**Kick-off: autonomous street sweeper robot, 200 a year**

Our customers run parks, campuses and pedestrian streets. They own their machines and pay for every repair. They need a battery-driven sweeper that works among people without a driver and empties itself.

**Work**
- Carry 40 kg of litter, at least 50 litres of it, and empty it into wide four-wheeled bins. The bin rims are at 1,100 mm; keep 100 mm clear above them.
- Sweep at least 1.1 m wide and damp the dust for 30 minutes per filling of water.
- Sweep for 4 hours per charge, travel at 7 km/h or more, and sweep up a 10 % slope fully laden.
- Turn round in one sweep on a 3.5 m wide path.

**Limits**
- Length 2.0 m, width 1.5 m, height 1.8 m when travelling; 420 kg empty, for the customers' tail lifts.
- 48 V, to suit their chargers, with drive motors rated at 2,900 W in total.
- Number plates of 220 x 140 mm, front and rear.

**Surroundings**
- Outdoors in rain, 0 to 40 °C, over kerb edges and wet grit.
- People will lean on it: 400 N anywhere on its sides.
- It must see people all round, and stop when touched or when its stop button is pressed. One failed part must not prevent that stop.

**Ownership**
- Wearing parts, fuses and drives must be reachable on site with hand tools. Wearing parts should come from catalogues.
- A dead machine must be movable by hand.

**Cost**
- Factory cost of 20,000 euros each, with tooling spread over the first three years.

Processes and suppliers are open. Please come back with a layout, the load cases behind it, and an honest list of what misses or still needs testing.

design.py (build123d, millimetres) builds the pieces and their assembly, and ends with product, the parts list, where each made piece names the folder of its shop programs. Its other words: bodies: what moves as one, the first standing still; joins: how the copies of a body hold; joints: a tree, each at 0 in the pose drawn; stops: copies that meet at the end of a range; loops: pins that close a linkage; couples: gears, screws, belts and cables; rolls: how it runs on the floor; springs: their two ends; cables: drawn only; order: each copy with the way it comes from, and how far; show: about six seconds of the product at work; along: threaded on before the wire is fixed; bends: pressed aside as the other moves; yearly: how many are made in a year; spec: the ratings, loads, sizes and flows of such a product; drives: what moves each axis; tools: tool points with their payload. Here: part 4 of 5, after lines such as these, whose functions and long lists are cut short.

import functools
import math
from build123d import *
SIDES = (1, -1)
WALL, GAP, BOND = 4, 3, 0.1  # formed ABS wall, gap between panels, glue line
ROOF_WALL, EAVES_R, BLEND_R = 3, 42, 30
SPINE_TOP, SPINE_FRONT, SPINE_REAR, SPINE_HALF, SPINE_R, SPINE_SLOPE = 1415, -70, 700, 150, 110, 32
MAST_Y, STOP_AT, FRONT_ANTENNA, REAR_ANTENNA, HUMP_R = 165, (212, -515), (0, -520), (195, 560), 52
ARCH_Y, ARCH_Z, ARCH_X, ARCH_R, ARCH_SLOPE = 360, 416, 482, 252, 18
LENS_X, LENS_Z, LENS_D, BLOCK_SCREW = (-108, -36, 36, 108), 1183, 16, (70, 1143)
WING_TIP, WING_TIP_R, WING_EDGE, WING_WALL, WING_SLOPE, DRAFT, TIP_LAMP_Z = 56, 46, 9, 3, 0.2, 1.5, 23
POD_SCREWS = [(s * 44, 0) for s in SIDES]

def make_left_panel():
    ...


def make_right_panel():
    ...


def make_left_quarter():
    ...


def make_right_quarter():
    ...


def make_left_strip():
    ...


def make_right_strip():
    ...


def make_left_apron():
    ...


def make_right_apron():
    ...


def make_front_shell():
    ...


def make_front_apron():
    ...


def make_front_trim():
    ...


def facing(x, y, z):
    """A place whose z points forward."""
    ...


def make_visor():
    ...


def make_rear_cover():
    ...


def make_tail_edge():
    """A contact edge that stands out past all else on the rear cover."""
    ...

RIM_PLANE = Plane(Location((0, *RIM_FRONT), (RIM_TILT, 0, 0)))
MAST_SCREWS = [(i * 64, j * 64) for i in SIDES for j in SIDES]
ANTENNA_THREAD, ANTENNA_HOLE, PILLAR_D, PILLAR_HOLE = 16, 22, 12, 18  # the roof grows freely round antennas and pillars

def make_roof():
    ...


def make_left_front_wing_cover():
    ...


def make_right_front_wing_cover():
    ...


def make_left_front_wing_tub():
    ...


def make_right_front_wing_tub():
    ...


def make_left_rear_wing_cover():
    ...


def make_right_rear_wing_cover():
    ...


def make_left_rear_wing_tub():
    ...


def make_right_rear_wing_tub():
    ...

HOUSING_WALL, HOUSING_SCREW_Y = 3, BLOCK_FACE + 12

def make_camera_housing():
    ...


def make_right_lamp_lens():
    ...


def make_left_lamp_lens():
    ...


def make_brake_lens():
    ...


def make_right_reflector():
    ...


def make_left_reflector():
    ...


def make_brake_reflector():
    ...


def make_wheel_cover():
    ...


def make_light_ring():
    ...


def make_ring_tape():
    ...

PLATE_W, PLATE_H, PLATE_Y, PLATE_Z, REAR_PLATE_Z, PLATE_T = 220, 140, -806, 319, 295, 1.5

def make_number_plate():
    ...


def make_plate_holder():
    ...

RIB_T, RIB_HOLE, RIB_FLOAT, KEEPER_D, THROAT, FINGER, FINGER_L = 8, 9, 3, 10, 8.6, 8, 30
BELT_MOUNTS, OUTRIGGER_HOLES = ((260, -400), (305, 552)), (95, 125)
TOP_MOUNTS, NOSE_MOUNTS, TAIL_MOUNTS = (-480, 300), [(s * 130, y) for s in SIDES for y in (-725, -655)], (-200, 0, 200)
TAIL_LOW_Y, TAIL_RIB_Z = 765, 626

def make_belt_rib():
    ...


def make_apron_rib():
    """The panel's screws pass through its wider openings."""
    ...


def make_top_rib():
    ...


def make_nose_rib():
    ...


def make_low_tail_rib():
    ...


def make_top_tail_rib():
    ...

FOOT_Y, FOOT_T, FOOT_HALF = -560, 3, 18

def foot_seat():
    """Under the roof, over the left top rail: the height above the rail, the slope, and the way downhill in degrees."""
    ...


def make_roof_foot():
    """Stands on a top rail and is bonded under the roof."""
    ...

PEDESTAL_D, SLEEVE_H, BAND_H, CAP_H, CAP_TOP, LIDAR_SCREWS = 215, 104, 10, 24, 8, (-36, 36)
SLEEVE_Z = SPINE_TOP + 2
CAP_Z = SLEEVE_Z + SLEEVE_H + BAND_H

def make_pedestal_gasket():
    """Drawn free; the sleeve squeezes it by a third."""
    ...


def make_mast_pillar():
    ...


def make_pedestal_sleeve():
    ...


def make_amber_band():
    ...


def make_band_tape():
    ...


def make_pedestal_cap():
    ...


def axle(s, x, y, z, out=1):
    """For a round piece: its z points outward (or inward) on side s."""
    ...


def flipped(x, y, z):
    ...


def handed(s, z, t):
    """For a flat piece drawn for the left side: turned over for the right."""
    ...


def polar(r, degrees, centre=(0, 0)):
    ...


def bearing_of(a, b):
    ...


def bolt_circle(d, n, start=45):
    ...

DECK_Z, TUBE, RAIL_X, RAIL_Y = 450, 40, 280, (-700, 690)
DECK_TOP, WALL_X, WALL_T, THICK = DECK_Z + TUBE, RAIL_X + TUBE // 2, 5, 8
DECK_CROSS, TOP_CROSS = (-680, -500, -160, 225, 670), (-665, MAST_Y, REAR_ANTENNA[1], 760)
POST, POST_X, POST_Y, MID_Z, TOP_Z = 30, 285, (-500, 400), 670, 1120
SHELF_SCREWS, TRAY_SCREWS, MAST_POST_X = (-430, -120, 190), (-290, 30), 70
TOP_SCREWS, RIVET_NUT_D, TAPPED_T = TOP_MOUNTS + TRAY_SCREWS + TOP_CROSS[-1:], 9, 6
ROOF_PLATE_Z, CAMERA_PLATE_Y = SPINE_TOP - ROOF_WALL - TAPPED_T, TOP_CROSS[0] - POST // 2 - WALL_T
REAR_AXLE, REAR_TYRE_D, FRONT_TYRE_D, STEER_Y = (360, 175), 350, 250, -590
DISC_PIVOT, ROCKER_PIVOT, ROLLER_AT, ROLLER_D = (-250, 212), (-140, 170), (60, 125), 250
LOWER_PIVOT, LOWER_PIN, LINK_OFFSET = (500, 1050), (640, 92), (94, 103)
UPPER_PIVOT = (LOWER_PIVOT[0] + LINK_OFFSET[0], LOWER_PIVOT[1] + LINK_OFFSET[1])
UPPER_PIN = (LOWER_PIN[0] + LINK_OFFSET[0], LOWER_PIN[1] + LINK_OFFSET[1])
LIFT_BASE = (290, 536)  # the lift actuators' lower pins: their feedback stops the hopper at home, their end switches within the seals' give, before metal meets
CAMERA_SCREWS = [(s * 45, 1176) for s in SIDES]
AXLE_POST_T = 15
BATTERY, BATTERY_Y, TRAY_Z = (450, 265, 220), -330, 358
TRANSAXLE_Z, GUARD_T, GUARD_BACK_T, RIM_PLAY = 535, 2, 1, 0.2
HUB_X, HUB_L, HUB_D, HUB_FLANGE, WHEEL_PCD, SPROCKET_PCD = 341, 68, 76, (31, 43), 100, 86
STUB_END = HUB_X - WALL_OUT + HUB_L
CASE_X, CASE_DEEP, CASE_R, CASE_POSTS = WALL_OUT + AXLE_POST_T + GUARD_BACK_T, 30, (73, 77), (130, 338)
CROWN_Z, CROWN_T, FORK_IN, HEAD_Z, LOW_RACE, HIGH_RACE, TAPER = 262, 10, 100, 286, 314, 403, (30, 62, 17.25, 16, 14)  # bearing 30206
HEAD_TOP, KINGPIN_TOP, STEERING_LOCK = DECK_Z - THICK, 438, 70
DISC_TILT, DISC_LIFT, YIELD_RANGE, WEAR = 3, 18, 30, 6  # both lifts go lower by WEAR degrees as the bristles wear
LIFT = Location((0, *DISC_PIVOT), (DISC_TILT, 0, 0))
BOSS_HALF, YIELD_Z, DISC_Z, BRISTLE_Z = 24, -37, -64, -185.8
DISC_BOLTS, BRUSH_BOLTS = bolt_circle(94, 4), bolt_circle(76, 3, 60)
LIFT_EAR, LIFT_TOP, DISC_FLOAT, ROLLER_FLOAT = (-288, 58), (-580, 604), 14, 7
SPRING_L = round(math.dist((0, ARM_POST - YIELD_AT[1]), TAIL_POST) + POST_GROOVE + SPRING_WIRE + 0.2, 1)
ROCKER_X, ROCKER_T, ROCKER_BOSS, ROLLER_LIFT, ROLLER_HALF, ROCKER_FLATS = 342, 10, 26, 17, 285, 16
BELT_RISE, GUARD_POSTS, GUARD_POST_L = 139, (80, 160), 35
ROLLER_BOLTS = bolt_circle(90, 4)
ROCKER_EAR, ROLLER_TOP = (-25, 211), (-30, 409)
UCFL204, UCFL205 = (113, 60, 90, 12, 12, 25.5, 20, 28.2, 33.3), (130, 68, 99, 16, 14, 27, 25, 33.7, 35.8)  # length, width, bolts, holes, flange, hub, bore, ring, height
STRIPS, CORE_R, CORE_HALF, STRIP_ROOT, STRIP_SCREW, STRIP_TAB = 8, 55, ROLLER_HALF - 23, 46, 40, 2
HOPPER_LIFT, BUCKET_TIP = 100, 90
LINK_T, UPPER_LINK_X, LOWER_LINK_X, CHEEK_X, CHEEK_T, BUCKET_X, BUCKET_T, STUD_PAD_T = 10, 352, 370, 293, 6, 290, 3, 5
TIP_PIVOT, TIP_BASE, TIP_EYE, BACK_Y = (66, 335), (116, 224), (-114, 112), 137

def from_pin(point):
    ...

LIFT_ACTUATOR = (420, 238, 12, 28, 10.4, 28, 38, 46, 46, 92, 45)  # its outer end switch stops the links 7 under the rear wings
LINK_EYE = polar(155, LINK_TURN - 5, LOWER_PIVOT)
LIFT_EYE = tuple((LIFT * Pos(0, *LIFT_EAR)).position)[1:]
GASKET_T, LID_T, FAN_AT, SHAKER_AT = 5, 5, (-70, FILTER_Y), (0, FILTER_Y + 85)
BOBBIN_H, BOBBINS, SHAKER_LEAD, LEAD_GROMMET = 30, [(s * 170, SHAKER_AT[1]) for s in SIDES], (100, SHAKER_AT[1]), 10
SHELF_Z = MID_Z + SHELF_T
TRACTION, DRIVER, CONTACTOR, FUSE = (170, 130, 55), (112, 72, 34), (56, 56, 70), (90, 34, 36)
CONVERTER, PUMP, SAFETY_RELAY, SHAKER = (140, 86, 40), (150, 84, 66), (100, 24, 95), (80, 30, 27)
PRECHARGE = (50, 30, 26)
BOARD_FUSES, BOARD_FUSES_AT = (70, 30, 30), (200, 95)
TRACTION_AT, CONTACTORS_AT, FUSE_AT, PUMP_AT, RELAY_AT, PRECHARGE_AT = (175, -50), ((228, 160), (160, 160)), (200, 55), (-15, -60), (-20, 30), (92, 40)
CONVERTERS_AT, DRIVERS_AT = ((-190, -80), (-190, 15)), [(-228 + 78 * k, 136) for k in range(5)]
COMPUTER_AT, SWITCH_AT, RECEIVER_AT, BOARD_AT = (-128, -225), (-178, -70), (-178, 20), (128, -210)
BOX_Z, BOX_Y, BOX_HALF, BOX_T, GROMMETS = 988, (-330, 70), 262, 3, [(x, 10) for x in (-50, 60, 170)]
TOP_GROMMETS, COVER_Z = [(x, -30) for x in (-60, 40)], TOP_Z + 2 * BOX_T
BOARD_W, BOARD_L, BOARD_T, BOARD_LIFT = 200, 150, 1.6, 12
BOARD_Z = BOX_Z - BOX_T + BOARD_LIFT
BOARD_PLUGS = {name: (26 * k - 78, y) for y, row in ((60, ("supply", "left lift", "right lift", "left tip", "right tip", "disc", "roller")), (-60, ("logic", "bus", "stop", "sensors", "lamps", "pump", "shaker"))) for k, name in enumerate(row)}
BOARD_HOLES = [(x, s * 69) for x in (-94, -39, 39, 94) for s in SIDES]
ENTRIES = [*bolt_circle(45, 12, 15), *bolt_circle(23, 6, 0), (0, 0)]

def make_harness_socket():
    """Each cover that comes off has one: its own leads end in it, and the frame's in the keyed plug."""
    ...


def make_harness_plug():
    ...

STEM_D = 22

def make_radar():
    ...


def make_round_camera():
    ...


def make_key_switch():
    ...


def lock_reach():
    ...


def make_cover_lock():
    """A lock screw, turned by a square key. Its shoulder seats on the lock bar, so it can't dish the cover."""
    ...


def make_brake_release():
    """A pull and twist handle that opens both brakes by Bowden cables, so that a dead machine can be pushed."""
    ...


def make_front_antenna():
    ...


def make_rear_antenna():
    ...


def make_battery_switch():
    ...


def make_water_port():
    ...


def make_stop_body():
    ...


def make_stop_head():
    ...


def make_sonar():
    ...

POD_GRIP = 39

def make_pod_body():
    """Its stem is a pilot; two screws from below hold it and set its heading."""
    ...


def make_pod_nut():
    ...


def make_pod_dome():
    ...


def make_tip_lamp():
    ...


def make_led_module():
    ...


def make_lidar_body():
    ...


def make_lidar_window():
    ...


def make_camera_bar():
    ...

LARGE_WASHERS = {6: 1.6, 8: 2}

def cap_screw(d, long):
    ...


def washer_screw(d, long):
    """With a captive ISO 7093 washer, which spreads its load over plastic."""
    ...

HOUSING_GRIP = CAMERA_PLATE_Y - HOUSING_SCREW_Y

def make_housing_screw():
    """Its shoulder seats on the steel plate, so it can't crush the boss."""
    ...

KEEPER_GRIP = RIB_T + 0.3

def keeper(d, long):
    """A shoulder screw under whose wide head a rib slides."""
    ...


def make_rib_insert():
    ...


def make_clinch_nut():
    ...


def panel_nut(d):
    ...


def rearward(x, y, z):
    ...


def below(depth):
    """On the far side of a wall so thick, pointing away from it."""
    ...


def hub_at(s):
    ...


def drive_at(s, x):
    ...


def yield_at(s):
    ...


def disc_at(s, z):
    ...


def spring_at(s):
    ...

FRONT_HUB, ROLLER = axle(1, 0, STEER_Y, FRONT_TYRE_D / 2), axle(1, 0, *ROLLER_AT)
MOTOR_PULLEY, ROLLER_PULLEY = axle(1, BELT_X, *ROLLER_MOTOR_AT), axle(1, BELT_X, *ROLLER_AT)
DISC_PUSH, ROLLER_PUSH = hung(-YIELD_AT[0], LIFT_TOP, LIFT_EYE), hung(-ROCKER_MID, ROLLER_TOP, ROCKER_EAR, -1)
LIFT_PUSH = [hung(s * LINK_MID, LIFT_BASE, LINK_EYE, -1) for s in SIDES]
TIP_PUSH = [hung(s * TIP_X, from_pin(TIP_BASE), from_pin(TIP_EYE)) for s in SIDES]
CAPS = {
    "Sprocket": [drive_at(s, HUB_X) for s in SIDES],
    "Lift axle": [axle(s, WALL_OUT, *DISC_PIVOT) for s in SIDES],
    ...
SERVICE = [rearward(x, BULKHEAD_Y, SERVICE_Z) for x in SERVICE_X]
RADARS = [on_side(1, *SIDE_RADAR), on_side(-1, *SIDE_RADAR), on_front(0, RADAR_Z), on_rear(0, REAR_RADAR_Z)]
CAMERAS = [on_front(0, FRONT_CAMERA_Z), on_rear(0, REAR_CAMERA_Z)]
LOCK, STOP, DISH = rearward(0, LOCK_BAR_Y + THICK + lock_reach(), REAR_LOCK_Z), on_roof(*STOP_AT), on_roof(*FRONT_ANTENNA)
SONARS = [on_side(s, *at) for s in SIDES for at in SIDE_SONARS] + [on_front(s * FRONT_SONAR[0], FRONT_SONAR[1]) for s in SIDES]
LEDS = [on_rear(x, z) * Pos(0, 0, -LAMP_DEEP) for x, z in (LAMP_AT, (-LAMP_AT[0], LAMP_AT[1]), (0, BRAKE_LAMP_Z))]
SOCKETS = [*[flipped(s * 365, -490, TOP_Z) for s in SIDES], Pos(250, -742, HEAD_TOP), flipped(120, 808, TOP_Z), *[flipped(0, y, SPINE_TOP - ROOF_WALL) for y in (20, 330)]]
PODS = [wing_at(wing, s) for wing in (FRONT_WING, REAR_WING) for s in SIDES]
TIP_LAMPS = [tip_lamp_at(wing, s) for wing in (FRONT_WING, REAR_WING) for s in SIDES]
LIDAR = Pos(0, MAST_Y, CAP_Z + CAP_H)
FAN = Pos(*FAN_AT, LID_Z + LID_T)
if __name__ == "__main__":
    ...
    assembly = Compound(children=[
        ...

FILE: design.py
        SERVICE[1] * make_battery_switch(),  # Battery switch-1
        SERVICE[2] * make_water_port(),  # Water port-1
        SERVICE[3] * make_key_switch(),  # Key switch-1
        SERVICE[4] * make_brake_release(),  # Brake release-1
        *[place * below(2) * panel_nut(STEM_D) for place in SERVICE],  # Service nut
        Pos() * make_left_apron(),  # Left apron-1
        Pos() * make_right_apron(),  # Right apron-1
        Pos() * make_left_panel(),  # Left panel-1
        Pos() * make_right_panel(),  # Right panel-1
        Pos() * make_left_quarter(),  # Left quarter-1
        Pos() * make_right_quarter(),  # Right quarter-1
        *[handed(s, HEAD_TOP - RIB_T, RIB_T) * make_apron_rib() for s in SIDES],  # Apron rib
        *[handed(s, DECK_Z, RIB_T) * make_belt_rib() for s in SIDES],  # Belt rib
        *[handed(s, TOP_Z, RIB_T) * make_top_rib() for s in SIDES],  # Top rib
        *[flipped(s * (x + OUTRIGGER_HOLES[1]), y, HEAD_TOP - RIB_T) * washer_screw(6, 16) for s in SIDES for x, y in BELT_MOUNTS],  # Apron screw
        *[Pos(s * (x + OUTRIGGER_HOLES[0]), y, DECK_Z) * make_rib_insert() for s in SIDES for x, y in BELT_MOUNTS],  # Rib insert
        *[flipped(s * (x + OUTRIGGER_HOLES[0]), y, HEAD_TOP) * washer_screw(6, 20) for s in SIDES for x, y in BELT_MOUNTS],  # Belt rib screw
        *[Pos(s * POST_X, y, TOP_Z + KEEPER_GRIP) * keeper(6, 14) for s in SIDES for y in TOP_MOUNTS],  # Top rib screw
        *[axle(s, ARCH_X, ARCH_Y, ARCH_Z) * make_wheel_cover() for s in SIDES],  # Wheel cover
        *[axle(s, ARCH_X, ARCH_Y, ARCH_Z) * make_light_ring() for s in SIDES],  # Light ring
        *[axle(s, ARCH_X, ARCH_Y, ARCH_Z) * make_ring_tape() for s in SIDES],  # Ring tape
        Pos() * make_rear_cover(),  # Rear cover-1
        Pos() * make_tail_edge(),  # Tail edge-1
        Pos(0, 0, TAIL_RIB_Z) * make_low_tail_rib(),  # Low tail rib-1
        Pos(0, 0, TOP_Z) * make_top_tail_rib(),  # Top tail rib-1
        *[flipped(x, TAIL_LOW_Y, TAIL_RIB_Z + RIB_T - KEEPER_GRIP) * keeper(5, 6) for x in TAIL_MOUNTS],  # Low tail screw
        *[Pos(s * POST_X, TOP_CROSS[-1], TOP_Z + KEEPER_GRIP) * keeper(6, 14) for s in SIDES],  # Top tail screw
        Pos() * make_left_lamp_lens(),  # Left lamp lens-1
        Pos() * make_right_lamp_lens(),  # Right lamp lens-1
        Pos() * make_brake_lens(),  # Brake lens-1
        Pos() * make_left_reflector(),  # Left reflector-1
        Pos() * make_right_reflector(),  # Right reflector-1
        Pos() * make_brake_reflector(),  # Brake reflector-1
        *[place * make_led_module() for place in LEDS],  # Lamp module
        LOCK * make_cover_lock(),  # Cover lock-1
        RIM_PLANE.location * make_roof(),  # Roof-1
        *[Location((s * POST_X, FOOT_Y, TOP_Z), (0, 0, 90 + s * (foot_seat()[2] - 90))) * make_roof_foot() for s in SIDES],  # Roof foot
        *[Pos(s * POST_X, FOOT_Y, TOP_Z + FOOT_T) * make_clinch_nut() for s in SIDES],  # Foot nut
        *[flipped(s * POST_X, FOOT_Y, TOP_Z - 2) * cap_screw(5, 8) for s in SIDES],  # Foot screw
        Pos() * make_left_front_wing_cover(),  # Left front wing cover-1
        Pos() * make_left_front_wing_tub(),  # Left front wing tub-1
        Pos() * make_right_front_wing_cover(),  # Right front wing cover-1
        Pos() * make_right_front_wing_tub(),  # Right front wing tub-1
        Pos() * make_left_rear_wing_cover(),  # Left rear wing cover-1
        Pos() * make_left_rear_wing_tub(),  # Left rear wing tub-1
        Pos() * make_right_rear_wing_cover(),  # Right rear wing cover-1
        Pos() * make_right_rear_wing_tub(),  # Right rear wing tub-1
        *[place * Pos(x, y, WING_WALL) * make_pod_nut() for place in PODS for x, y in POD_SCREWS],  # Pod nut
        *[place * flipped(x, y, -POD_GRIP) * cap_screw(4, 45) for place in PODS for x, y in POD_SCREWS],  # Pod screw
        *[place * make_pod_body() for place in PODS],  # Corner lidar
        *[place * make_pod_dome() for place in PODS],  # Corner lidar dome
        *[place * make_tip_lamp() for place in TIP_LAMPS[:2]],  # Front tip lamp
        *[place * make_tip_lamp() for place in TIP_LAMPS[2:]],  # Rear tip lamp
        STOP * make_stop_body(),  # Stop button-1
        STOP * make_stop_head(),  # Stop button head-1
        DISH * make_front_antenna(),  # Front antenna-1
        *[Pos(s * REAR_ANTENNA[0], REAR_ANTENNA[1], SPINE_TOP) * make_rear_antenna() for s in SIDES],  # Rear antenna
        Pos(0, MAST_Y, SPINE_TOP) * make_pedestal_gasket(),  # Pedestal gasket-1
        *[Pos(x, MAST_Y + y, SPINE_TOP - ROOF_WALL) * make_mast_pillar() for x, y in MAST_SCREWS],  # Mast pillar
        Pos(0, MAST_Y, SLEEVE_Z) * make_pedestal_sleeve(),  # Pedestal sleeve-1
        Pos(0, MAST_Y, SLEEVE_Z + SLEEVE_H) * make_amber_band(),  # Amber band-1
        Pos(0, MAST_Y, SLEEVE_Z + SLEEVE_H + 1) * make_band_tape(),  # Band tape-1
        Pos(0, MAST_Y, CAP_Z) * make_pedestal_cap(),  # Pedestal cap-1
        *[LIDAR * Pos(x, y, 0) * cap_screw(6, 150) for x, y in MAST_SCREWS],  # Mast screw
        LIDAR * make_lidar_body(),  # Lidar-1
        LIDAR * make_lidar_window(),  # Lidar window-1
        *[LIDAR * flipped(x, 0, -CAP_TOP) * cap_screw(6, 16) for x in LIDAR_SCREWS],  # Lidar screw
        Pos() * make_left_strip(),  # Left strip-1
        Pos() * make_right_strip(),  # Right strip-1
        facing(0, CAMERA_PLATE_Y, 0) * make_camera_bar(),  # Camera bar-1
        *[rearward(x, CAMERA_PLATE_Y + WALL_T, z) * cap_screw(6, 16) for x, z in CAMERA_SCREWS],  # Camera screw
        Pos() * make_front_shell(),  # Front shell-1
        Pos() * make_front_apron(),  # Front apron-1
        Pos() * make_front_trim(),  # Front trim-1
        Pos() * make_visor(),  # Visor-1
        Pos() * make_camera_housing(),  # Camera housing-1
        *[facing(s * BLOCK_SCREW[0], HOUSING_SCREW_Y, BLOCK_SCREW[1]) * make_housing_screw() for s in SIDES],  # Housing screw
        Pos(0, 0, HEAD_TOP - RIB_T) * make_nose_rib(),  # Nose rib-1
        *[flipped(x, y, HEAD_TOP - RIB_T) * washer_screw(6, 16) for x, y in NOSE_MOUNTS],  # Nose screw
        Pos() * make_plate_holder(),  # Plate holder-1
        *[place * make_number_plate() for place in (facing(0, PLATE_Y, PLATE_Z), rearward(0, LOWER_PIN[0] + BACK_Y, REAR_PLATE_Z))],  # Number plate
        *[place * make_radar() for place in RADARS],  # Radar
        *[place * make_round_camera() for place in CAMERAS],  # Round camera
        *[place * make_sonar() for place in SONARS],  # Sonar
        *[place * below(wall + 0.05) * panel_nut(STEM_D) for wall, places in ((WALL, (*RADARS, *CAMERAS)), (ROOF_WALL, (STOP, DISH))) for place in places],  # Panel nut
        *[place * make_harness_socket() for place in SOCKETS],  # Harness socket
        *[place * make_harness_plug() for place in SOCKETS],  # Harness plug
    ])


# ---------------------------------------------------------------- the product
def every(*names):
    """Copies: a name for its only one, (name, count) for all of several."""
    return sided(1, *names)


def sided(s, *names):
    """The copies on one side; the left ones are numbered first."""
    counted = [(name, 1) if isinstance(name, str) else name for name in names]
    return [f"{name}-{k + 1 + (count if s < 0 else 0)}" for name, count in counted for k in range(count)]


def both(*names):
    return sided(1, *names) + sided(-1, *names)


def some(name, *numbers):
    return [f"{name}-{k}" for k in numbers]


def cap(kind, s):
    """A shaft's cap and its screw."""
    k = 2 * list(CAPS).index(kind) + (1 if s > 0 else 2)
    return [f"Cap-{k}", f"Cap screw-{k}"]


def caps(*kinds):
    return [copy for kind in kinds for s in SIDES for copy in cap(kind, s)]


def made(material, finish, *names, **more):
    return {name: {"folder": name.lower().replace(" ", "_"), "material": material, "finish": finish, **more} for name in names}


def bought(what, finish, material, grams, **more):
    return {"bought": what, "finish": finish, "material": material, "grams": grams, **more}


def standard(size, *names):
    return {name: {"bought": size} for name in names}


def thread(male, d, pitch, start, end, places=((0, 0),)):
    return [{"male": male, "d": d, "pitch": pitch, "from": [x, y, start], "to": [x, y, end]} for x, y in places]


def with_washer(d, pitch, long, grams, *names):
    what = f"socket cap screw M{d} x {long} with captive washer {3 * d}"
    return {name: bought(what, ZINC, "steel", grams, threads=thread(True, d, pitch, 0, LARGE_WASHERS[d] - long)) for name in names}


def stem(deep):
    return thread(True, STEM_D, 1.5, 0, -deep)


def grub_thread(size):
    return [{"male": False, "d": 5, "pitch": 0.8, "from": [0, size[7] / 2, size[8] - 4], "to": [0, size[6] / 2, size[8] - 4]}]


def actuator(name, what, grams, rod_grams):
    what = f"electric linear actuator 24 V, {what}, self-locking, with end switches and absolute Hall feedback"
    return {name: bought(what, "dark grey paint", "aluminium", grams), f"{name} rod": bought(what, "stainless steel", "stainless steel", rod_grams)}


STEEL, ALUMINIUM, STAINLESS = "mild steel S235", "aluminium 5052-H32", "stainless steel 304"
WHITE, BLACK, ZINC = "white paint", "black paint", "zinc steel"
TRANSAXLE = "twin transaxle: for each half shaft a 15:1 gearbox and a brushless motor 48 V 800 W with encoder and spring-applied brake, cable release"
SERVO = "servo gear motor 48 V 200 W, planetary 50:1, with absolute encoder"
DISC_DRIVE = "brushless gear motor 48 V 90 W, 30:1, sealed, with Hall sensors"
ROLLER_DRIVE = "brushless motor 48 V 750 W, 2550 rpm, sealed, with Hall sensors"
FAN_UNIT = "centrifugal fan with brushless motor 48 V 160 W, 2500 rpm"
REAR_WHEEL, FRONT_WHEEL = "solid rubber wheel 350 x 75 on a steel rim, 4 holes on 100", "solid rubber wheel 250 x 85 with two sealed ball bearings and axle sleeve"
DISC_BRUSH, ROLLER_BRUSH = "disc brush 520, nylon in a polypropylene plate", "roller brush 250 x 570, polypropylene core with eight slide-in nylon strips"
UNIT_204, UNIT_205 = "two-bolt flange ball bearing UCFL204, bore 20, sealed", "two-bolt flange ball bearing UCFL205, bore 25, sealed"
TAPER_BEARING, STOP_UNIT = "tapered roller bearing ISO 355 30206", "latching emergency stop mushroom switch for a 22.3 hole, yellow collar, 2 NC"
NOZZLE = "fan spray nozzle 0.2 l/min at 3 bar, with swivel tip, anti-drip valve and hose tail, M6 stud"
WHEEL_BEARING = "sealed deep groove ball bearing 6205-2RS, 25 x 52 x 15"
ROOF_LIDAR, CORNER_LIDAR = "32-beam lidar 12 W, power over Ethernet", "hemispherical blind-spot lidar 8 W, power over Ethernet"
HARNESS_PLUG = "sealed keyed harness connector with power, data and coaxial contacts, bonded base"

PIECES = {
    **made(STEEL, BLACK, "Deck rail", "Deck cross tube", "Post", "Mid rail", "Top rail", "Top cross tube", "Brace", "Mast post", "Mast plate", "Antenna plate",
           "Camera plate", "Side plate", "Axle post", "Steering plate", "Outrigger", "Axle pad", "Pivot plate", "Hood", "Baffle", "Filter wall", "Filter flange",
           "Battery tray", "Bulkhead", "Actuator bracket", "Actuator lug", "Lift gallows", "Lug shelf", "Roller lug", "Fork crown", "Fork leg", "Hanger plate",
           "Hanger arm", "Hanger beam", "Lift tube", "Lift arm", "Lift ear", "Yield boss", "Yield arm", "Left rocker", "Right rocker", "Hopper back",
           "Arm post", "Tail post", "Tow eye", "Lock bar"),
    **made("structural steel S355", BLACK, "Stub axle", "Pivot stud", "Kingpin", "Yield stud", "Lower link", "Upper link", "Lower stud", "Upper stud", "Cheek stud", "Cheek", "Bumper bar"),
    **made(STEEL, ZINC, "Wheel hub", "Hub spacer", "Bumper clamp", "Rocker spacer", "Flap strip", "Skirt strip", "Cap", "Mast pillar"),
    **made("steel C45", ZINC, "Lift axle", "Rocker shaft", "Roller shaft", "Sync shaft", "Tip axle"),
    **made(STAINLESS, "stainless steel", "Bucket floor", "Bucket side", "Bucket tube", "Bucket stud", "Stud pad", "Tank strap"),
    **made("aluminium 6061-T6", "aluminium", "Steering head", "Disc hub"),
    **made(ALUMINIUM, "aluminium", "Filter lid", "Shelf", "Electronics tray", "Electronics cover", "Roof foot", "Guard back", "Chain back", "Shaker bar"),
    **made(ALUMINIUM, "#bcd8f2 paint", "Number plate"),
    **made("aluminium 6061-T6", WHITE, "Pedestal sleeve", "Pedestal cap"),
    **made("spring steel", "zinc steel", "Yield spring"),
    **made("rubber NR", "black rubber", "Front flap", "Rear skirt", "Side skirt", "Shaft curtain"),
    **made("foam", "black foam", "Hopper seal", "Side seal", "Hood seal", "Back seal", "Box seal", "Pedestal gasket"),
    **made("HDPE", "#e8e8e0 plastic", "Tank"),
    **made("ABS", WHITE, "Left panel", "Right panel", "Front shell", "Front trim", "Roof"),
    **made("ABS", "#d4d7dc paint", "Wheel cover"),
    **made("ABS", "black plastic", "Left apron", "Right apron", "Front apron", "Left quarter", "Right quarter", "Rear cover", "Left strip", "Right strip", "Visor", "Camera housing",
           "Apron rib", "Belt rib", "Top rib", "Nose rib", "Low tail rib", "Top tail rib", "Belt guard", "Chain case"),
    **made("ABS", WHITE, *[f"{hand} {end} wing {half}" for hand in ("Left", "Right") for end in ("front", "rear") for half in ("cover", "tub")]),
    **made("PA12", BLACK, "Plate holder"),
    **made("PA12", "white plastic", "Left reflector", "Right reflector", "Brake reflector"),
    **made("acrylic", "#f4f6ff plastic", "Light ring", "Left lamp lens", "Right lamp lens"),
    **made("acrylic", "#3a1416 plastic", "Brake lens"),
    **made("acrylic", "#e8b030 plastic", "Amber band"),
    **made("FR4", "green plastic", "Chassis board"),
    "Transaxle": bought(TRANSAXLE, "grey paint", "aluminium", 23000),
    "Half shaft": bought(TRANSAXLE, "steel", "steel", 850, threads=thread(False, 8, 1.25, 28.7, 10.7)),
    "Drive sprocket": bought("sprocket 08B-1, 18 teeth, bore 20 with keyway", "blackened steel", "steel", 350),
    "Wheel sprocket": bought("plate sprocket 08B-1, 30 teeth, bore 60, 4 holes on 86", "blackened steel", "steel", 470),
    "Chain": bought("roller chain 08B-1, simplex, 92 pitches", "blackened steel", "steel", 810),
    "Rear rim": bought(REAR_WHEEL, BLACK, "steel", 3300),
    "Rear tyre": bought(REAR_WHEEL, "black rubber", "rubber", 3900),
    "Front rim": bought(FRONT_WHEEL, "grey paint", "aluminium", 1900),
    "Front tyre": bought(FRONT_WHEEL, "black rubber", "rubber", 2400),
    "Wheel sleeve": bought(FRONT_WHEEL, ZINC, "steel", 330),
    "Taper cup": bought(TAPER_BEARING, "ground steel", "bearing steel 100Cr6", 76),
    "Taper cone": bought(TAPER_BEARING, "ground steel", "bearing steel 100Cr6", 154),
    "Kingpin seal": bought("radial shaft seal 45 x 62 x 7, NBR", "black rubber", "rubber NBR", 14),
    "Diamond pin": bought("diamond locating pin 4 x 16, hardened, slip-fit shank 3.97 x 9, head 3.94", "steel", "steel", 1.3),
    "Kingpin nut": bought("self-locking slotted nut KM6, M30 x 1.5", "blackened steel", "steel", 43, threads=thread(False, 30, 1.5, 0, 7)),
    "Steering servo": bought(SERVO, BLACK, "aluminium", 2700),
    "Steering shaft": bought(SERVO, "steel", "steel", 150),
    "Contact edge": bought("safety contact edge 18 x 18, 1020 long, two NC channels", "black rubber", "rubber EPDM", 330),
    "Tail edge": bought("safety contact edge 18 x 18, 640 long, two NC channels", "black rubber", "rubber EPDM", 210),
    "Lift bush": bought("flanged plain bush 20 x 23 x 16.5, flange 30, plastic", "grey plastic", "POM", 3),
    "Yield bush": bought("flanged plain bush 20 x 23 x 16.5, flange 30, plastic", "grey plastic", "POM", 3),
    "Bucket bush": bought("flanged plain bush 20 x 23 x 16.5, flange 30, plastic", "grey plastic", "POM", 3),
    "Link bush": bought("flanged plain bush 20 x 23 x 11.5, flange 30, plastic", "grey plastic", "POM", 2),
    "Rocker bush": bought("flanged plain bush 20 x 23 x 6.5, flange 30, plastic", "grey plastic", "POM", 2),
    "Left nozzle": bought(NOZZLE, "black plastic", "POM", 22, threads=thread(True, 6, 1, 0, -14)),
    "Right nozzle": bought(f"{NOZZLE}, brass", "brass", "brass", 130, threads=thread(True, 6, 1, 0, -14)),
    "Disc motor": bought(DISC_DRIVE, BLACK, "aluminium", 2300, threads=thread(False, 6, 1, 0, -10, DISC_BOLTS)),
    "Disc shaft": bought(DISC_DRIVE, "steel", "steel", 320, threads=thread(False, 8, 1.25, 34.7, 16.7)),
    "Brush plate": bought(DISC_BRUSH, "black plastic", "PP", 1000),
    "Disc bristles": bought(DISC_BRUSH, "#24211f plastic", "nylon bristles", 800),
    "Roller core": bought(ROLLER_BRUSH, "black plastic", "PP", 1900, threads=thread(False, 5, 0.8, -CORE_HALF, 13 - CORE_HALF, bolt_circle(2 * STRIP_SCREW, STRIPS, 0))),
    "Roller bristles": bought(ROLLER_BRUSH, "#24211f plastic", "nylon bristles", 190),
    "Roller bearing": bought(UNIT_204, "grey paint", "cast iron", 300),
    "Roller bearing ring": bought(UNIT_204, "ground steel", "bearing steel 100Cr6", 88, threads=grub_thread(UCFL204)),
    "Sync bearing": bought(UNIT_205, "grey paint", "cast iron", 430),
    "Sync bearing ring": bought(UNIT_205, "ground steel", "bearing steel 100Cr6", 105, threads=grub_thread(UCFL205)),
    "Roller key": bought("parallel key DIN 6885 A 6 x 6 x 22", "steel", "steel", 6),
    "Roller motor": bought(ROLLER_DRIVE, BLACK, "aluminium", 3000, threads=thread(False, 6, 1, 0, -10, ROLLER_BOLTS)),
    "Roller motor shaft": bought(ROLLER_DRIVE, "steel", "steel", 160),
    "Motor pulley": bought("timing pulley HTD 5M, 18 teeth, 15 wide, bore 14 with keyway", "aluminium", "aluminium", 40, threads=[{"male": False, "d": 5, "pitch": 0.8, "from": [16, 0, -14.5], "to": [9.4, 0, -14.5]}]),
    "Roller pulley": bought("timing pulley HTD 5M, 90 teeth, 15 wide, bore 20 with keyway", "aluminium", "aluminium", 850, threads=[{"male": False, "d": 5, "pitch": 0.8, "from": [22, 0, -14.5], "to": [12.9, 0, -14.5]}]),
    "Belt": bought("timing belt round-tooth 5 mm, 15 wide, endless, 800 long", "black rubber", "rubber", 48, flexible=True),
    **actuator("Disc actuator", "1500 N, 6 mm/s, stroke 150", 780, 340),
    **actuator("Roller actuator", "1500 N, 6 mm/s, stroke 50", 680, 200),
    **actuator("Tip actuator", "2500 N, 5 mm/s, stroke 150", 900, 340),
    **actuator("Lift actuator", f"5000 N, 10 mm/s, stroke {LIFT_ACTUATOR[1]}", 1900, 800),
    "Small clevis pin": bought("grooved clevis pin 10 x 26", ZINC, "steel", 20),
    "Large clevis pin": bought("grooved clevis pin 12 x 32", ZINC, "steel", 34),
    "Filter": bought("pleated polyester panel filter 424 x 274 x 150 with sealing flange", "#e6e2d2 plastic", "polyester", 1900),
    "Fan housing": bought(FAN_UNIT, ZINC, "steel", 2600),
    "Fan impeller": bought(FAN_UNIT, "aluminium", "aluminium", 600),
    "Shaker": bought("vibration motor 24 V 30 W", "grey paint", "aluminium", 260),
    "Lid grommet": bought("sealing grommet for a 10 hole, wall 5, cable 5", "black rubber", "rubber EPDM", 1),
    "Bobbin": bought("rubber bobbin mount 20 x 30, M5 male and female", "black rubber", "rubber NR", 18, threads=thread(True, 5, 0.8, 0, -LID_T) + thread(False, 5, 0.8, BOBBIN_H, BOBBIN_H - 8)),
    "Level sensor": bought("ultrasonic level sensor M18, 12 V", "black plastic", "PBT", 40, threads=thread(True, 18, 1, 0, 55)),
    "Sensor nut": bought("sensor nut M18 x 1", "nickel", "brass", 5, threads=thread(False, 18, 1, 0, 4)),
    "Battery": bought("lithium iron phosphate pack 48 V 100 Ah with management board, protection, thermistors and CAN, sealed IP65", "#30343a paint", "steel", 43000),
    "Tank fitting": bought("spin-weld tank fitting 20 with hose tail 12", "black plastic", "HDPE", 9),
    "Float valve": bought("spin-weld float valve 34, 6 bar, with hose tail 12", "black plastic", "HDPE", 55),
    "Overflow": bought("spin-weld tank elbow 34 with hose tail 25", "black plastic", "HDPE", 35),
    "Floor seal": bought("self-adhesive EPDM sponge strip 20 x 4.5", "black foam", "foam", 8),
    "Tube seal": bought("self-adhesive EPDM sponge strip 15 x 7", "black foam", "foam", 9),
    "Pump": bought("diaphragm pump 24 V 30 W, 4 l/min, with strainer and 3 bar pressure switch", "black plastic", "PP", 750),
    "Traction controller": bought("two-channel brushless traction controller 48 V 2 x 50 A, CAN, with two brake outputs, sealed", "aluminium", "aluminium", 1400),
    "Contactor": bought("sealed contactor 48 V 200 A with mirror contact, coil 12 V", "black plastic", "PA6", 430),
    "Precharge relay": bought("sealed precharge relay 48 V with 22 ohm 50 W resistor, coil 12 V", "black plastic", "PA6", 70),
    "Main fuse": bought("fuse 150 A 80 V in a splash-proof holder", "black plastic", "PA6", 130),
    "Board fuses": bought("blade fuses 20 A and 5 A in a splash-proof double holder", "black plastic", "PA6", 60),
    "Safety relay": bought("sealed two-channel safety relay 12 V with a plain input, an input that can be muted, contactor monitoring and timed output", "#e8c020 plastic", "PA6", 200),
    "Actuator converter": bought("isolated converter 48 V to 24 V, 480 W, potted, with input fuse", "aluminium", "aluminium", 800),
    "Logic converter": bought("isolated converter 48 V to 12 V, 240 W, potted, with input fuse", "aluminium", "aluminium", 650),
    "Motor driver": bought("brushless motor driver 48 V 30 A, CAN, potted, with input fuse", "black paint", "aluminium", 320),
    "Grommet": bought("membrane cable entry grommet IP65 for a 64 hole, 19 cables", "black rubber", "rubber EPDM", 28),
    "Computer": bought("fanless navigation computer 12 V 60 W", "#30343a paint", "aluminium", 2200),
    "Ethernet switch": bought("Ethernet switch 12 V, 8 ports with power over Ethernet, 90 W budget", "#30343a paint", "aluminium", 340),
    "Receiver": bought("satellite and inertial receiver with 4G modem, 12 V 6 W", "#30343a paint", "aluminium", 330),
    "Charge socket": bought("charging socket 60 V 30 A with cap", "black plastic", "PA6", 90, threads=stem(34)),
    "Battery switch": bought("battery isolator switch 48 V 200 A", "black plastic", "PA6", 150, threads=stem(40)),
    "Water port": bought("water filling coupling with cap and check valve", "black plastic", "POM", 45, threads=stem(30)),
    "Service nut": bought("panel nut M22 x 1.5", "nickel", "brass", 8, threads=thread(False, STEM_D, 1.5, 0, 4)),
    "Panel nut": bought("panel nut M22 x 1.5", "nickel", "brass", 8, threads=thread(False, STEM_D, 1.5, 0, 4)),
    "Pod nut": bought("bonding nut M4 with flange 12", "stainless steel", "stainless steel", 2, threads=thread(False, 4, 0.7, -2.5, 4)),
    "Brake release": bought("pull and twist-lock handle for two Bowden cables", "black plastic", "zinc", 140, threads=stem(40)),
    "Cover lock": bought("compression lock bolt M8 for a square key, head 32", "chrome", "steel", 90, threads=thread(True, 8, 1.25, -lock_reach(), -lock_reach() - 10)),
    "Harness socket": bought(HARNESS_PLUG, "black plastic", "PA6", 35),
    "Harness plug": bought(HARNESS_PLUG, "#55585c plastic", "PA6", 40),
    "Rib insert": bought("flanged knurled threaded insert M6 for an 8 hole", "brass", "brass", 3, threads=thread(False, 6, 1, 0, RIB_T + 1.2)),
    "Ring tape": bought("LED tape 12 V 12 W, white, self-adhesive, 1480 long", "white plastic", "silicone", 30),
    "Band tape": bought("LED tape 12 V 5 W, amber, self-adhesive, 620 long", "white plastic", "silicone", 12),
    "Lamp module": bought("sealed LED bar 12 V 3 W, 190 long, self-adhesive", "white plastic", "PC", 9),
    "Key switch": bought("key switch 22 mm, 12 V: off, on, and a sprung position for reset and bumper override", BLACK, "zinc", 60, threads=stem(20)),
    "Corner lidar": bought(CORNER_LIDAR, "#9a9ea2 paint", "aluminium", 520),
    "Corner lidar dome": bought(CORNER_LIDAR, "#101418 plastic", "PC", 120),
    "Front tip lamp": bought("LED marker lamp 12 V 1 W, white", "#d8dce0 plastic", "PC", 5),
    "Rear tip lamp": bought("LED marker lamp 12 V 1 W, amber", "#f08a28 plastic", "PC", 5),
    "Stop button": bought(STOP_UNIT, "#e8c020 plastic", "PA6", 45, threads=stem(20)),
    "Stop button head": bought(STOP_UNIT, "#d0202a plastic", "PA6", 14),
    "Front antenna": bought("satellite antenna, 146 across", "white plastic", "ASA", 380, threads=stem(20)),
    "Rear antenna": bought("combined satellite and 4G antenna, 68 across", "white plastic", "ASA", 110, threads=thread(True, ANTENNA_THREAD, 2, 0, -16)),
    "Lidar": bought(ROOF_LIDAR, "#b4b8bc paint", "aluminium", 750, threads=thread(False, 6, 1, 0, 10, [(x, 0) for x in LIDAR_SCREWS])),
    "Lidar window": bought(ROOF_LIDAR, "#1c2630 plastic", "PC", 110),
    "Camera bar": bought("four-lens stereo camera 12 V 6 W", "#14181e plastic", "aluminium", 420, threads=thread(False, 6, 1, 0, 12, CAMERA_SCREWS)),
    "Radar": bought("short-range radar 12 V 2 W, CAN", "#1c2028 plastic", "PBT", 60, threads=stem(20)),
    "Round camera": bought("fisheye camera 12 V 2 W", "#2a3440 plastic", "aluminium", 60, threads=stem(30)),
    "Sonar": bought("twin ultrasonic sensor 12 V, RS-485", "#55585c plastic", "PBT", 18),
    "Wheel bearing outer ring": bought(WHEEL_BEARING, "ground steel", "bearing steel 100Cr6", 90),
    "Wheel bearing inner ring": bought(WHEEL_BEARING, "ground steel", "bearing steel 100Cr6", 38),

    "Transaxle washer": bought("heavy washer DIN 7349 8.4 x 21 x 4", ZINC, "steel", 9),
    "Hub washer": bought("hardened washer 17 x 32 x 6", ZINC, "steel", 27),
    "Guard post": bought("hexagon spacer M6 x 35, male and female", ZINC, "steel", 38, threads=thread(True, 6, 1, 0, -THICK) + thread(False, 6, 1, GUARD_POST_L, GUARD_POST_L - 15)),
    "Chain spacer": bought("hexagon spacer M6 x 15, male and female", ZINC, "steel", 16, threads=thread(True, 6, 1, 0, -WALL_T) + thread(False, 6, 1, AXLE_POST_T, AXLE_POST_T - 10)),
    "Chain post": bought("hexagon spacer M6 x 28, male and female", ZINC, "steel", 30, threads=thread(True, 6, 1, 0, -THICK) + thread(False, 6, 1, CASE_DEEP - GUARD_T, CASE_DEEP - GUARD_T - 15)),
    **{name: bought(f"flat-head shoulder screw 10 x 8.3, M{d}, head 20", ZINC, "steel", 17, threads=thread(True, d, pitch, -KEEPER_GRIP, -KEEPER_GRIP - long))
       for name, d, pitch, long in (("Low tail screw", 5, 0.8, 6), ("Top rib screw", 6, 1, 14), ("Top tail screw", 6, 1, 14))},
    **with_washer(6, 1, 16, 9, "Apron screw", "Nose screw", "Guard screw", "Case screw"),
    **with_washer(6, 1, 20, 10, "Roller motor screw", "Belt rib screw"),
    **with_washer(8, 1.25, 20, 20, "Brush bolt"),
    "Housing screw": bought("shoulder screw 6 x 55, M5", "blackened steel", "steel", 16, threads=thread(True, 5, 0.8, -HOUSING_GRIP, -HOUSING_GRIP - 8)),
    **{name: bought("blind rivet nut M6, knurled, reduced head, sheet 0.5-3", ZINC, "steel", 4, threads=thread(False, 6, 1, -7.5, -14)) for name in ("Rivet nut", "Nozzle nut")},
    **standard("ISO4762 M3x8", "Board screw"),
    **standard("ISO4762 M4x45", "Pod screw"),
    **standard("ISO4762 M5x8", "Fan screw", "Shaker screw", "Strap screw", "Unit screw", "Foot screw"),
    **standard("ISO4762 M5x12", "Computer screw", "Bobbin screw"),
    **standard("ISO4762 M5x16", "Servo screw"),
    **standard("ISO4762 M6x20", "Shelf screw", "Tray screw"),
    **standard("ISO4762 M6x16", "Sprocket screw", "Disc motor screw", "Lid screw", "Battery screw", "Lidar screw", "Camera screw"),
    **standard("ISO4762 M6x40", "Roller bolt"),
    **standard("ISO4762 M6x150", "Mast screw"),
    **standard("ISO4762 M8x16", "Hanger screw"),
    **standard("ISO4762 M8x25", "Head screw", "Transaxle screw"),
    **standard("ISO10642 M8x20", "Cap screw"),
    **standard("ISO7380 M5x12", "Skirt screw", "Strip screw"),
    **standard("ISO7380 M5x16", "Flap screw"),
    **standard("ISO4026 M5x5", "Roller set screw", "Sync set screw"),
    **standard("ISO4026 M5x8", "Pulley set screw"),
    **standard("ISO4026 M5x16", "Rocker set screw"),
    **standard("ISO4017 M6x40", "Bumper bolt"),
    **standard("ISO4017 M10x16", "Wheel bolt"),
    **standard("ISO4017 M10x25", "Roller bearing bolt"),
    **standard("ISO4017 M12x40", "Sync bearing bolt"),
    **standard("ISO4017 M16x140", "Axle bolt"),
    **standard("ISO7040 M5", "Flap nut", "Computer nut"),
    **standard("ISO7040 M6", "Bumper nut", "Roller nut", "Battery nut"),
    **standard("ISO7040 M12", "Sync bearing nut"),
    **standard("ISO7040 M16", "Hub nut", "Axle nut"),
    **standard("ISO7089 M10", "Roller bearing washer"),
    **standard("ISO7089 M12", "Sync bearing washer"),
    **standard("DIN6799 8", "Small pin clip"),
    **standard("DIN6799 10", "Large pin clip", "Stud clip"),
    **standard("ISO2338 12x35", "Stop pin"),
    **standard("ISO2338 4x16", "Head dowel"),
    **standard("CLINCH M5", "Clinch nut", "Foot nut"),
    **standard("STANDOFF M3x12", "Standoff"),
}
PIECES["Stub axle"]["threads"] = thread(True, 16, 2, STUB_END + 3, STUB_END + 25.5)
PIECES["Kingpin"]["threads"] = thread(True, 30, 1.5, HIGH_RACE + TAPER[2], KINGPIN_TOP)

HAND = {1: "left", -1: "right"}
BODIES = {
    "frame": ["Deck rail-1"],
    "fork": every("Kingpin", "Kingpin nut", ("Taper cone", 2), "Fork crown", ("Fork leg", 2), "Steering shaft", "Wheel sleeve", "Axle bolt", "Axle nut"),
    "front wheel": every("Front rim", "Front tyre"),
    "disc frame": every("Lift tube", "Lift ear", "Left nozzle", "Right nozzle") + both("Lift bush", "Lift arm", "Yield boss", ("Yield bush", 2), "Arm post", "Nozzle nut", "Yield spring")
    + ["Small clevis pin-2", "Small pin clip-2"],
    "disc actuator": every("Disc actuator"),
    "disc rod": every("Disc actuator rod"),
    "rockers": every("Rocker shaft", "Left rocker", "Right rocker", "Roller motor", ("Roller motor screw", 4), "Belt", "Belt guard", "Guard back", ("Guard post", 2), ("Guard screw", 2)) + caps("Rocker")
    + both("Rocker spacer", "Rocker set screw", "Roller bearing", ("Roller bearing washer", 2), ("Roller bearing bolt", 2)) + ["Small clevis pin-4", "Small pin clip-4"],
    "roller": every("Roller shaft", "Roller key", "Roller core", ("Roller bristles", STRIPS), ("Strip screw", STRIPS), "Roller pulley") + ["Pulley set screw-2"]
    + both("Roller bearing ring", "Roller set screw", "Roller bolt", "Roller nut"),
    "roller rotor": every("Roller motor shaft", "Motor pulley", "Pulley set screw"),
    "roller actuator": every("Roller actuator"),
    "roller rod": every("Roller actuator rod"),
    "lower links": every("Sync shaft") + both("Lower link", "Sync bearing ring", "Sync set screw") + caps("Sync")
    + some("Link bush", 5, 6) + some("Large clevis pin", 2, 4) + some("Large pin clip", 2, 4),
    "hopper": every("Hopper back", "Tip axle", "Floor seal", "Tube seal") + both("Back seal", "Cheek", "Lower stud", "Upper stud", "Cheek stud", "Stud clip") + caps("Upper pin", "Lower pin", "Tip axle") + ["Number plate-2"],
    "bucket": every("Bucket floor", "Bucket tube") + both("Bucket side", "Bucket bush", "Stud pad", "Bucket stud") + some("Stud clip", 3, 4),
    "impeller": every("Fan impeller"),
}
for s, hand in HAND.items():
    BODIES |= {
        f"{hand} wheel": sided(s, "Wheel hub", "Wheel sprocket", ("Sprocket screw", 4), ("Wheel bearing outer ring", 2), "Rear rim", "Rear tyre", ("Wheel bolt", 4)),
        f"{hand} half shaft": sided(s, "Half shaft", "Drive sprocket") + cap("Sprocket", s),
        f"{hand} yield arm": sided(s, "Yield arm", "Yield stud", ("Stop pin", 2), "Tail post", "Disc motor", ("Disc motor screw", 4)) + cap("Yield", s),
        f"{hand} disc": sided(s, "Disc shaft", "Disc hub", "Brush plate", "Disc bristles", ("Brush bolt", 3)) + cap("Disc", s),
        f"{hand} upper link": sided(s, "Upper link") + sided(s, "Link bush") + some("Link bush", 3 if s > 0 else 4),
        f"{hand} lift actuator": sided(s, "Lift actuator"),
        f"{hand} lift rod": sided(s, "Lift actuator rod"),
        f"{hand} tip actuator": sided(s, "Tip actuator"),
        f"{hand} tip rod": sided(s, "Tip actuator rod"),
    }


def join(how, first, others):
    return [[other, first, how] for other in others]


# Welds are MAG fillets of 3 to 5 mm, all round on tubes and studs, stitched on sheet; the stainless bucket is TIG welded. Plastics are bonded with methacrylate.
# The tank's fittings are spin welded. Screws in tapped holes and set screws are locked with medium threadlocker; nuts on moving parts lock themselves.
RIVET_NUTS, REFLECTORS = ("Rivet nut", len(SHELF_SCREWS + TOP_SCREWS)), every("Left reflector", "Right reflector", "Brake reflector")
JOINS = [
    *join("weld", "Mast plate-1", some("Mast post", 1, 2)), *join("weld", "Top cross tube-2", some("Mast post", 1, 2)),
    *join("weld", "Antenna plate-1", some("Mast post", 3, 4)), *join("weld", "Top cross tube-3", some("Mast post", 3, 4)),
    *join("weld", "Top cross tube-1", every("Camera plate")), *join("weld", "Top cross tube-4", every("Lock bar")),
    *join("weld", "Steering plate-1", some("Deck cross tube", 1, 2)),
    *join("weld", "Battery tray-1", some("Deck cross tube", 2, 3)),
    *join("weld", "Hood-1", some("Deck cross tube", 4, 5) + both("Filter wall")),
    *join("weld", "Filter flange-1", both("Filter wall")),
    *join("weld", "Deck cross tube-5", every("Bulkhead")), *join("press", "Bulkhead-1", every(("Clinch nut", 3))),
    *join("weld", "Bulkhead-1", both("Deck rail", "Tow eye")),
    *join("weld", "Battery tray-1", every("Lift gallows")),
    *join("weld", "Lug shelf-1", ["Side plate-2", "Roller lug-1"]),
    *join("press", "Steering head-1", every(("Taper cup", 2), "Kingpin seal", "Head dowel")), *join("glue", "Steering head-1", every("Diamond pin")),
    *join("weld", "Fork crown-1", every("Kingpin", ("Fork leg", 2))),
    *join("glue", "Bumper bar-1", every("Contact edge")),
    *join("weld", "Lift tube-1", both("Lift arm")), *join("press", "Lift tube-1", both("Lift bush")), *join("weld", "Lift arm-2", every("Lift ear")),
    *join("weld", "Hopper back-1", both("Cheek")), *join("glue", "Hopper back-1", ["Number plate-2"] + every("Floor seal", "Tube seal", ("Back seal", 2))), *join("press", "Bucket tube-1", both("Bucket bush")),
    *join("glue", "Baffle-1", every("Hopper seal")), *join("glue", "Hood-1", every("Hood seal")), *join("glue", "Electronics cover-1", both("Box seal")),
    *join("weld", "Tank-1", every("Float valve", "Tank fitting", "Overflow")), *join("press", "Filter lid-1", every("Lid grommet")),
    *join("press", "Electronics tray-1", every(("Standoff", len(BOARD_HOLES)), ("Grommet", 3))), *join("press", "Electronics cover-1", some("Grommet", 4, 5)),
    *join("glue", "Rear cover-1", every("Low tail rib", "Top tail rib", "Left lamp lens", "Right lamp lens", "Brake lens", "Tail edge") + REFLECTORS),
    *[[f"Lamp module-{k + 1}", reflector, "glue"] for k, reflector in enumerate(REFLECTORS)],
    *[[f"Harness socket-{k + 1}", cover, "glue"] for k, cover in enumerate(both("Top rib") + every("Nose rib", "Top tail rib", "Roof", "Roof"))],
    *join("glue", "Amber band-1", every("Band tape", "Pedestal sleeve", "Pedestal cap")), *join("glue", "Roof-1", every("Pedestal gasket")),
    *join("glue", "Front trim-1", every("Front shell", "Front apron")),
    *join("glue", "Front apron-1", every("Nose rib", "Plate holder") + some("Sonar", 7, 8)), *join("glue", "Plate holder-1", every("Number plate")),
    *join("glue", "Visor-1", every("Front shell", "Camera housing")),
]
for s, hand in HAND.items():
    (rail, top_rail, mid_rail, wall, pivot_plate, bracket, arm, cheek, bucket_side), Hand = sided(
        s, "Deck rail", "Top rail", "Mid rail", "Side plate", "Pivot plate", "Actuator bracket", "Lift arm", "Cheek", "Bucket side"), hand.capitalize()
    posts, outriggers, rivet_nuts = sided(s, ("Post", 2)), sided(s, ("Outrigger", 2)), sided(s, RIVET_NUTS)
    JOINS += [
        *join("weld", rail, every(("Deck cross tube", 5)) + posts + sided(s, "Side plate", "Axle pad", "Brace") + outriggers[:1]),
        *join("weld", top_rail, every(("Top cross tube", 4)) + posts + [pivot_plate]), *join("weld", mid_rail, posts),
        *join("crimp", mid_rail, rivet_nuts[:len(SHELF_SCREWS)]), *join("crimp", top_rail, rivet_nuts[len(SHELF_SCREWS):]),
        *join("weld", wall, every("Hood", "Baffle") + sided(s, "Axle post", "Stub axle", "Actuator bracket") + outriggers[1:]), *join("press", wall, sided(s, "Rocker bush")),
        *join("weld", pivot_plate, posts[1:] + sided(s, "Pivot stud", "Brace")), *join("weld", bracket, sided(s, "Actuator lug")), *join("weld", sided(s, "Axle post")[0], sided(s, "Stub axle")),
        *join("press", sided(s, "Wheel hub")[0], sided(s, ("Wheel bearing outer ring", 2))),
        *join("weld", sided(s, "Hanger arm")[0], every("Hanger plate", "Hanger beam")),
        *join("weld", arm, sided(s, "Yield boss", "Arm post")), *join("crimp", arm, sided(s, "Nozzle nut")), *join("press", sided(s, "Yield boss")[0], sided(s, ("Yield bush", 2))),
        *join("weld", sided(s, "Yield arm")[0], sided(s, "Yield stud", "Tail post", ("Stop pin", 2))),
        *join("press", sided(s, "Upper link")[0], BODIES[f"{hand} upper link"][1:]), *join("press", sided(s, "Lower link")[0], some("Link bush", 5 if s > 0 else 6)),
        *join("weld", cheek, sided(s, "Lower stud", "Upper stud", "Cheek stud")),
        *join("weld", bucket_side, every("Bucket floor", "Bucket tube") + sided(s, "Stud pad")), *join("weld", sided(s, "Stud pad")[0], sided(s, "Bucket stud")),
        *join("glue", f"{Hand} apron-1", sided(s, "Apron rib", ("Sonar", 3))),
        *join("glue", wall, sided(s, "Side seal", "Shaft curtain")), *join("press", sided(s, "Belt rib")[0], sided(s, ("Rib insert", 2))),
        *[[*sided(s, "Top rib"), stud, "snap"] for stud in sided(s, ("Top rib screw", 2))],
        *join("glue", f"{Hand} panel-1", every(f"{Hand} quarter", f"{Hand} strip") + sided(s, "Belt rib", "Top rib", "Wheel cover", "Light ring")),
        *join("glue", sided(s, "Light ring")[0], sided(s, "Ring tape")),
        *join("glue", "Roof-1", every(f"{Hand} front wing cover", f"{Hand} rear wing cover") + sided(s, "Roof foot")), *join("press", sided(s, "Roof foot")[0], sided(s, "Foot nut")),
        *join("glue", f"{Hand} front wing tub-1", every(f"{Hand} front wing cover") + sided(s, "Front tip lamp", ("Pod nut", 2))),
        *join("glue", f"{Hand} rear wing tub-1", every(f"{Hand} rear wing cover") + sided(s, "Rear tip lamp") + some("Pod nut", 6 - s, 7 - s)),
    ]

X, Y, Z = [1, 0, 0], [0, 1, 0], [0, 0, 1]


def way(place, *local):
    """A direction given in a place's own axes."""
    return list((place * Pos(*(local or Z))).position - place.position)


def hinge(name, on, moves, at, axis=X, **more):
    return {"name": name, "type": "hinge", "on": on, "moves": moves, "at": list(at), "axis": list(axis), **more}


def pushed(name, on, link, place, base, eye, pivot, end, start=0):
    """An actuator's two joints and the pin at its rod's end, for a link that it swings about x."""
    path = [polar(math.dist(pivot, eye), bearing_of(pivot, eye) + start + (end - start) * k / 20, pivot) for k in range(21)]
    swing = [(bearing_of(base, at) - bearing_of(base, eye) + 180) % 360 - 180 for at in path]
    stroke = [math.dist(base, at) - math.dist(base, eye) for at in path]
    x = place.position.X
    JOINTS.append(hinge(f"{name} swing", on, f"{name} actuator", (x, *base), range=[min(swing), max(swing)]))
    JOINTS.append({"name": f"{name} push", "type": "slide", "on": f"{name} actuator", "moves": f"{name} rod", "at": [x, *base], "axis": way(place), "range": [min(stroke), max(stroke)]})
    LOOPS.append({"between": [f"{name} rod", link], "at": [x, *eye], "axis": X})


RAISED = {"hopper lift": HOPPER_LIFT}
JOINTS = [
    hinge("steering", "frame", "fork", (0, STEER_Y, LOW_RACE), Z, range=[-STEERING_LOCK, STEERING_LOCK]),
    hinge("front wheel", "fork", "front wheel", FRONT_HUB.position),
    hinge("disc lift", "frame", "disc frame", (0, *DISC_PIVOT), (-1, 0, 0), range=[-WEAR, DISC_LIFT]),
    hinge("roller lift", "frame", "rockers", (0, *ROCKER_PIVOT), range=[-WEAR, ROLLER_LIFT]),
    hinge("roller", "rockers", "roller", ROLLER.position, (-1, 0, 0)),  # against the wheels: it throws over its top
    hinge("roller rotor", "rockers", "roller rotor", MOTOR_PULLEY.position, (-1, 0, 0)),
    hinge("hopper lift", "frame", "lower links", (0, *LOWER_PIVOT), range=[0, HOPPER_LIFT]),
    hinge("hopper level", "lower links", "hopper", (0, *LOWER_PIN), range=[-HOPPER_LIFT, 0]),
    hinge("bucket tip", "hopper", "bucket", (0, *from_pin(TIP_PIVOT)), (-1, 0, 0), range=[0, BUCKET_TIP], after=RAISED),
    hinge("fan", "frame", "impeller", FAN.position, Z),
]
LOOPS, COUPLES, STOPS, SPRINGS = [], [], [], []
pushed("disc", "frame", "disc frame", DISC_PUSH, LIFT_TOP, LIFT_EYE, DISC_PIVOT, -DISC_LIFT, WEAR)
pushed("roller", "frame", "rockers", ROLLER_PUSH, ROLLER_TOP, ROCKER_EAR, ROCKER_PIVOT, ROLLER_LIFT, -WEAR)
for k, (s, hand) in enumerate(HAND.items()):
    JOINTS += [
        hinge(f"{hand} wheel", "frame", f"{hand} wheel", hub_at(s).position),
        hinge(f"{hand} half shaft", "frame", f"{hand} half shaft", drive_at(s, HUB_X).position),
        hinge(f"{hand} yield", "disc frame", f"{hand} yield arm", yield_at(s).position, way(LIFT, 0, 0, s), range=[0, YIELD_RANGE]),
        hinge(f"{hand} disc", f"{hand} yield arm", f"{hand} disc", disc_at(s, DISC_Z).position, way(LIFT, 0, 0, -s)),
        hinge(f"{hand} upper link", "frame", f"{hand} upper link", (s * UPPER_LINK_X, *UPPER_PIVOT), range=[0, HOPPER_LIFT]),
    ]
    pushed(f"{hand} lift", "frame", "lower links", LIFT_PUSH[k], LIFT_BASE, LINK_EYE, LOWER_PIVOT, HOPPER_LIFT)
    pushed(f"{hand} tip", "hopper", "bucket", TIP_PUSH[k], from_pin(TIP_BASE), from_pin(TIP_EYE), from_pin(TIP_PIVOT), -BUCKET_TIP)
    for joint in JOINTS[-2:]:
        joint["after"] = RAISED
    LOOPS.append({"between": [f"{hand} upper link", "hopper"], "at": [s * UPPER_LINK_X, *UPPER_PIN], "axis": X})
    COUPLES.append({"follows": f"{hand} half shaft", "drive": f"{hand} wheel", "between": sided(s, "Drive sprocket", "Wheel sprocket"), "belt": sided(s, "Chain")[0]})
    STOPS += [{"joint": f"{hand} yield", "at": at, "between": [pin, *sided(s, "Lift arm")]} for at, pin in zip((0, YIELD_RANGE), sided(s, ("Stop pin", 2)))]
    SPRINGS.append({"copy": sided(s, "Yield spring")[0], "from": ["disc frame", list(spring_at(s).position)], "to": [f"{hand} yield arm", list((spring_at(s) * Pos(0, 0, SPRING_L)).position)]})
COUPLES.append({"follows": "roller rotor", "drive": "roller", "between": every("Motor pulley", "Roller pulley"), "belt": "Belt-1"})


def drive(joint, by, rated, peak, speed, brake=False):
    return {"joint": joint, "by": by, "rated": rated, "peak": peak, "speed": speed, "brake": brake}


# The board weighs the bucket by the lift actuators' current as it leaves its seat, and won't raise more than 50 kg; the machine would tip at 95.
# On slopes over 3 %, read by the receiver's inertial unit, the hopper isn't raised, nor does the machine drive with it up; elsewhere it then moves at 0.1 m/s at most.
# Hopper and bucket move only at a standstill, with the lamps flashing, while the two rear lidars see nobody within 1.5 m; a rise in current stops them.
DRIVES = [
    drive("steering", every("Steering servo", "Steering shaft"), 28, 60, 45),
    drive("disc lift", every("Disc actuator", "Disc actuator rod"), 330, 330, 1.3, True),  # 1500 N on an arm of 220 at the least
    drive("roller lift", every("Roller actuator", "Roller actuator rod"), 135, 135, 3, True),  # 1500 N on 90
    drive("hopper lift", every("Lift actuator", "Lift actuator rod"), 870, 870, 4.2, True),  # two actuators, 5000 N each on 87
    drive("bucket tip", every("Tip actuator", "Tip actuator rod"), 195, 195, 3.1, True),  # two actuators, 2500 N each on 39
    drive("roller", every("Roller motor", "Roller motor shaft"), 12, 30, 3060),
    drive("fan", every("Fan housing", "Fan impeller"), 0.6, 1.2, 15000),
]
for s, hand in HAND.items():
    DRIVES += [
        drive(f"{hand} wheel", every("Transaxle") + sided(s, "Half shaft"), 56, 140, 720, True),  # 800 W at 3000 rpm, 25:1 in all
        drive(f"{hand} disc", sided(s, "Disc motor", "Disc shaft"), 7, 14, 600),
    ]


def cable(d, *route, finish="black rubber"):
    """A cable by its corners, each bent round; a body's name says what carries the corners after it."""
    body, corners, through = "frame", [], []
    for item in route:
        if isinstance(item, str):
            body = item
        else:
            corners.append((body, Vector(item)))
    for k, ((first, a), (second, b)) in enumerate(zip(corners, corners[1:])):
        along, cut = (b - a).normalized(), min(5 * d, 0.48 * (b - a).length)
        through += [[first, list(a + along * cut * (k > 0)), list(along)], [second, list(b - along * cut * (k < len(corners) - 2)), list(along)]]
    return {"d": d, "finish": finish, "through": through}


def looped(*runs):
    """One cable of several runs, with a free loop from the end of each to the start of the next."""
    return runs[0] | {"through": [point for run in runs for point in run["through"]]}


def at(place, *point):
    return tuple((place * Pos(*point)).position)


def post(size, centre, k, count, rise, turn=0):
    """A unit's terminal on the shelf, and the corner above it."""
    x, y, z = at(Location((*centre, SHELF_Z), (0, 0, turn)), (k - (count - 1) / 2) * size[0] * 0.7 / count, size[1] / 2 - 10, size[2] + 8)
    return [(x, y, z), (x, y, rise)]


def traction(k, rise):
    return post(TRACTION, TRACTION_AT, k, 5, rise)


def driver(n, k, rise):
    return post(DRIVER, DRIVERS_AT[n], k, 4, rise, 90)


def converter(n, k, rise):
    return post(CONVERTER, CONVERTERS_AT[n], k, 4, rise)


def relay(k, rise):
    return post(SAFETY_RELAY, RELAY_AT, k, 4, rise)


def fuse(k, rise):
    return post(FUSE, FUSE_AT, k, 2, rise)


def board_fuse(k, rise):
    return post(BOARD_FUSES, BOARD_FUSES_AT, k, 4, rise)


def contactor(n, k, rise):
    return post(CONTACTOR, CONTACTORS_AT[n], k, 2, rise, 90)


def precharge(k, rise):
    return post(PRECHARGE, PRECHARGE_AT, k, 3, rise)


def plug(name):
    x, y = BOARD_PLUGS[name]
    return [(BOARD_AT[0] + x, BOARD_AT[1] + y, z) for z in (BOARD_Z + BOARD_T, BOX_Z + 90)]


def port(size, centre, x, y=0):
    return [(centre[0] + x, centre[1] + y, z) for z in (BOX_Z + size[2], BOX_Z + 100)]


FREE_BELOW, FREE_ABOVE = [[enumerate(ENTRIES) for _ in places] for places in (GROMMETS, TOP_GROMMETS)]


def down(grommet):
    """Through the next free membrane of an entry plate in the tray."""
    k, (x, y) = next(FREE_BELOW[grommet])
    return [(GROMMETS[grommet][0] + x, GROMMETS[grommet][1] + y, z) for z in (BOX_Z + 90, BOX_Z - 45 - 2 * k)]


def up(grommet):
    k, (x, y) = next(FREE_ABOVE[grommet])
    return [(TOP_GROMMETS[grommet][0] + x, TOP_GROMMETS[grommet][1] + y, z) for z in (BOX_Z + 90, COVER_Z + 40 + 3 * k)]


def to_plug(n):
    return [at(SOCKETS[n], 0, 0, z) for z in (115, 66)]


def from_socket(n, x, y):
    """A cover's own lead leaves its socket on the side that faces (x, y)."""
    middle = Vector(at(SOCKETS[n], 0, 0, 12))
    return [tuple(middle + Vector(x, y, 0) * out) for out in (15, 50)]


def into(place, deep, lead=40):
    """The last two corners of a cable that ends at the back of a panel unit."""
    return [at(place, 0, 0, -deep - lead), at(place, 0, 0, -deep)]


PACK_Y, PACK_TOP, LANE = BATTERY_Y + 90, TRAY_Z + BATTERY[2] + 16, 630
# A tip actuator's lead loops round both pins of its upper link, inboard of it, on the side that unwinds as the hopper rises
LOOP_R, LOOP_X = 42, UPPER_LINK_X - 7
RED, BLUE, HOSE = {"finish": "red rubber"}, {"finish": "blue rubber"}, {"finish": "clear"}
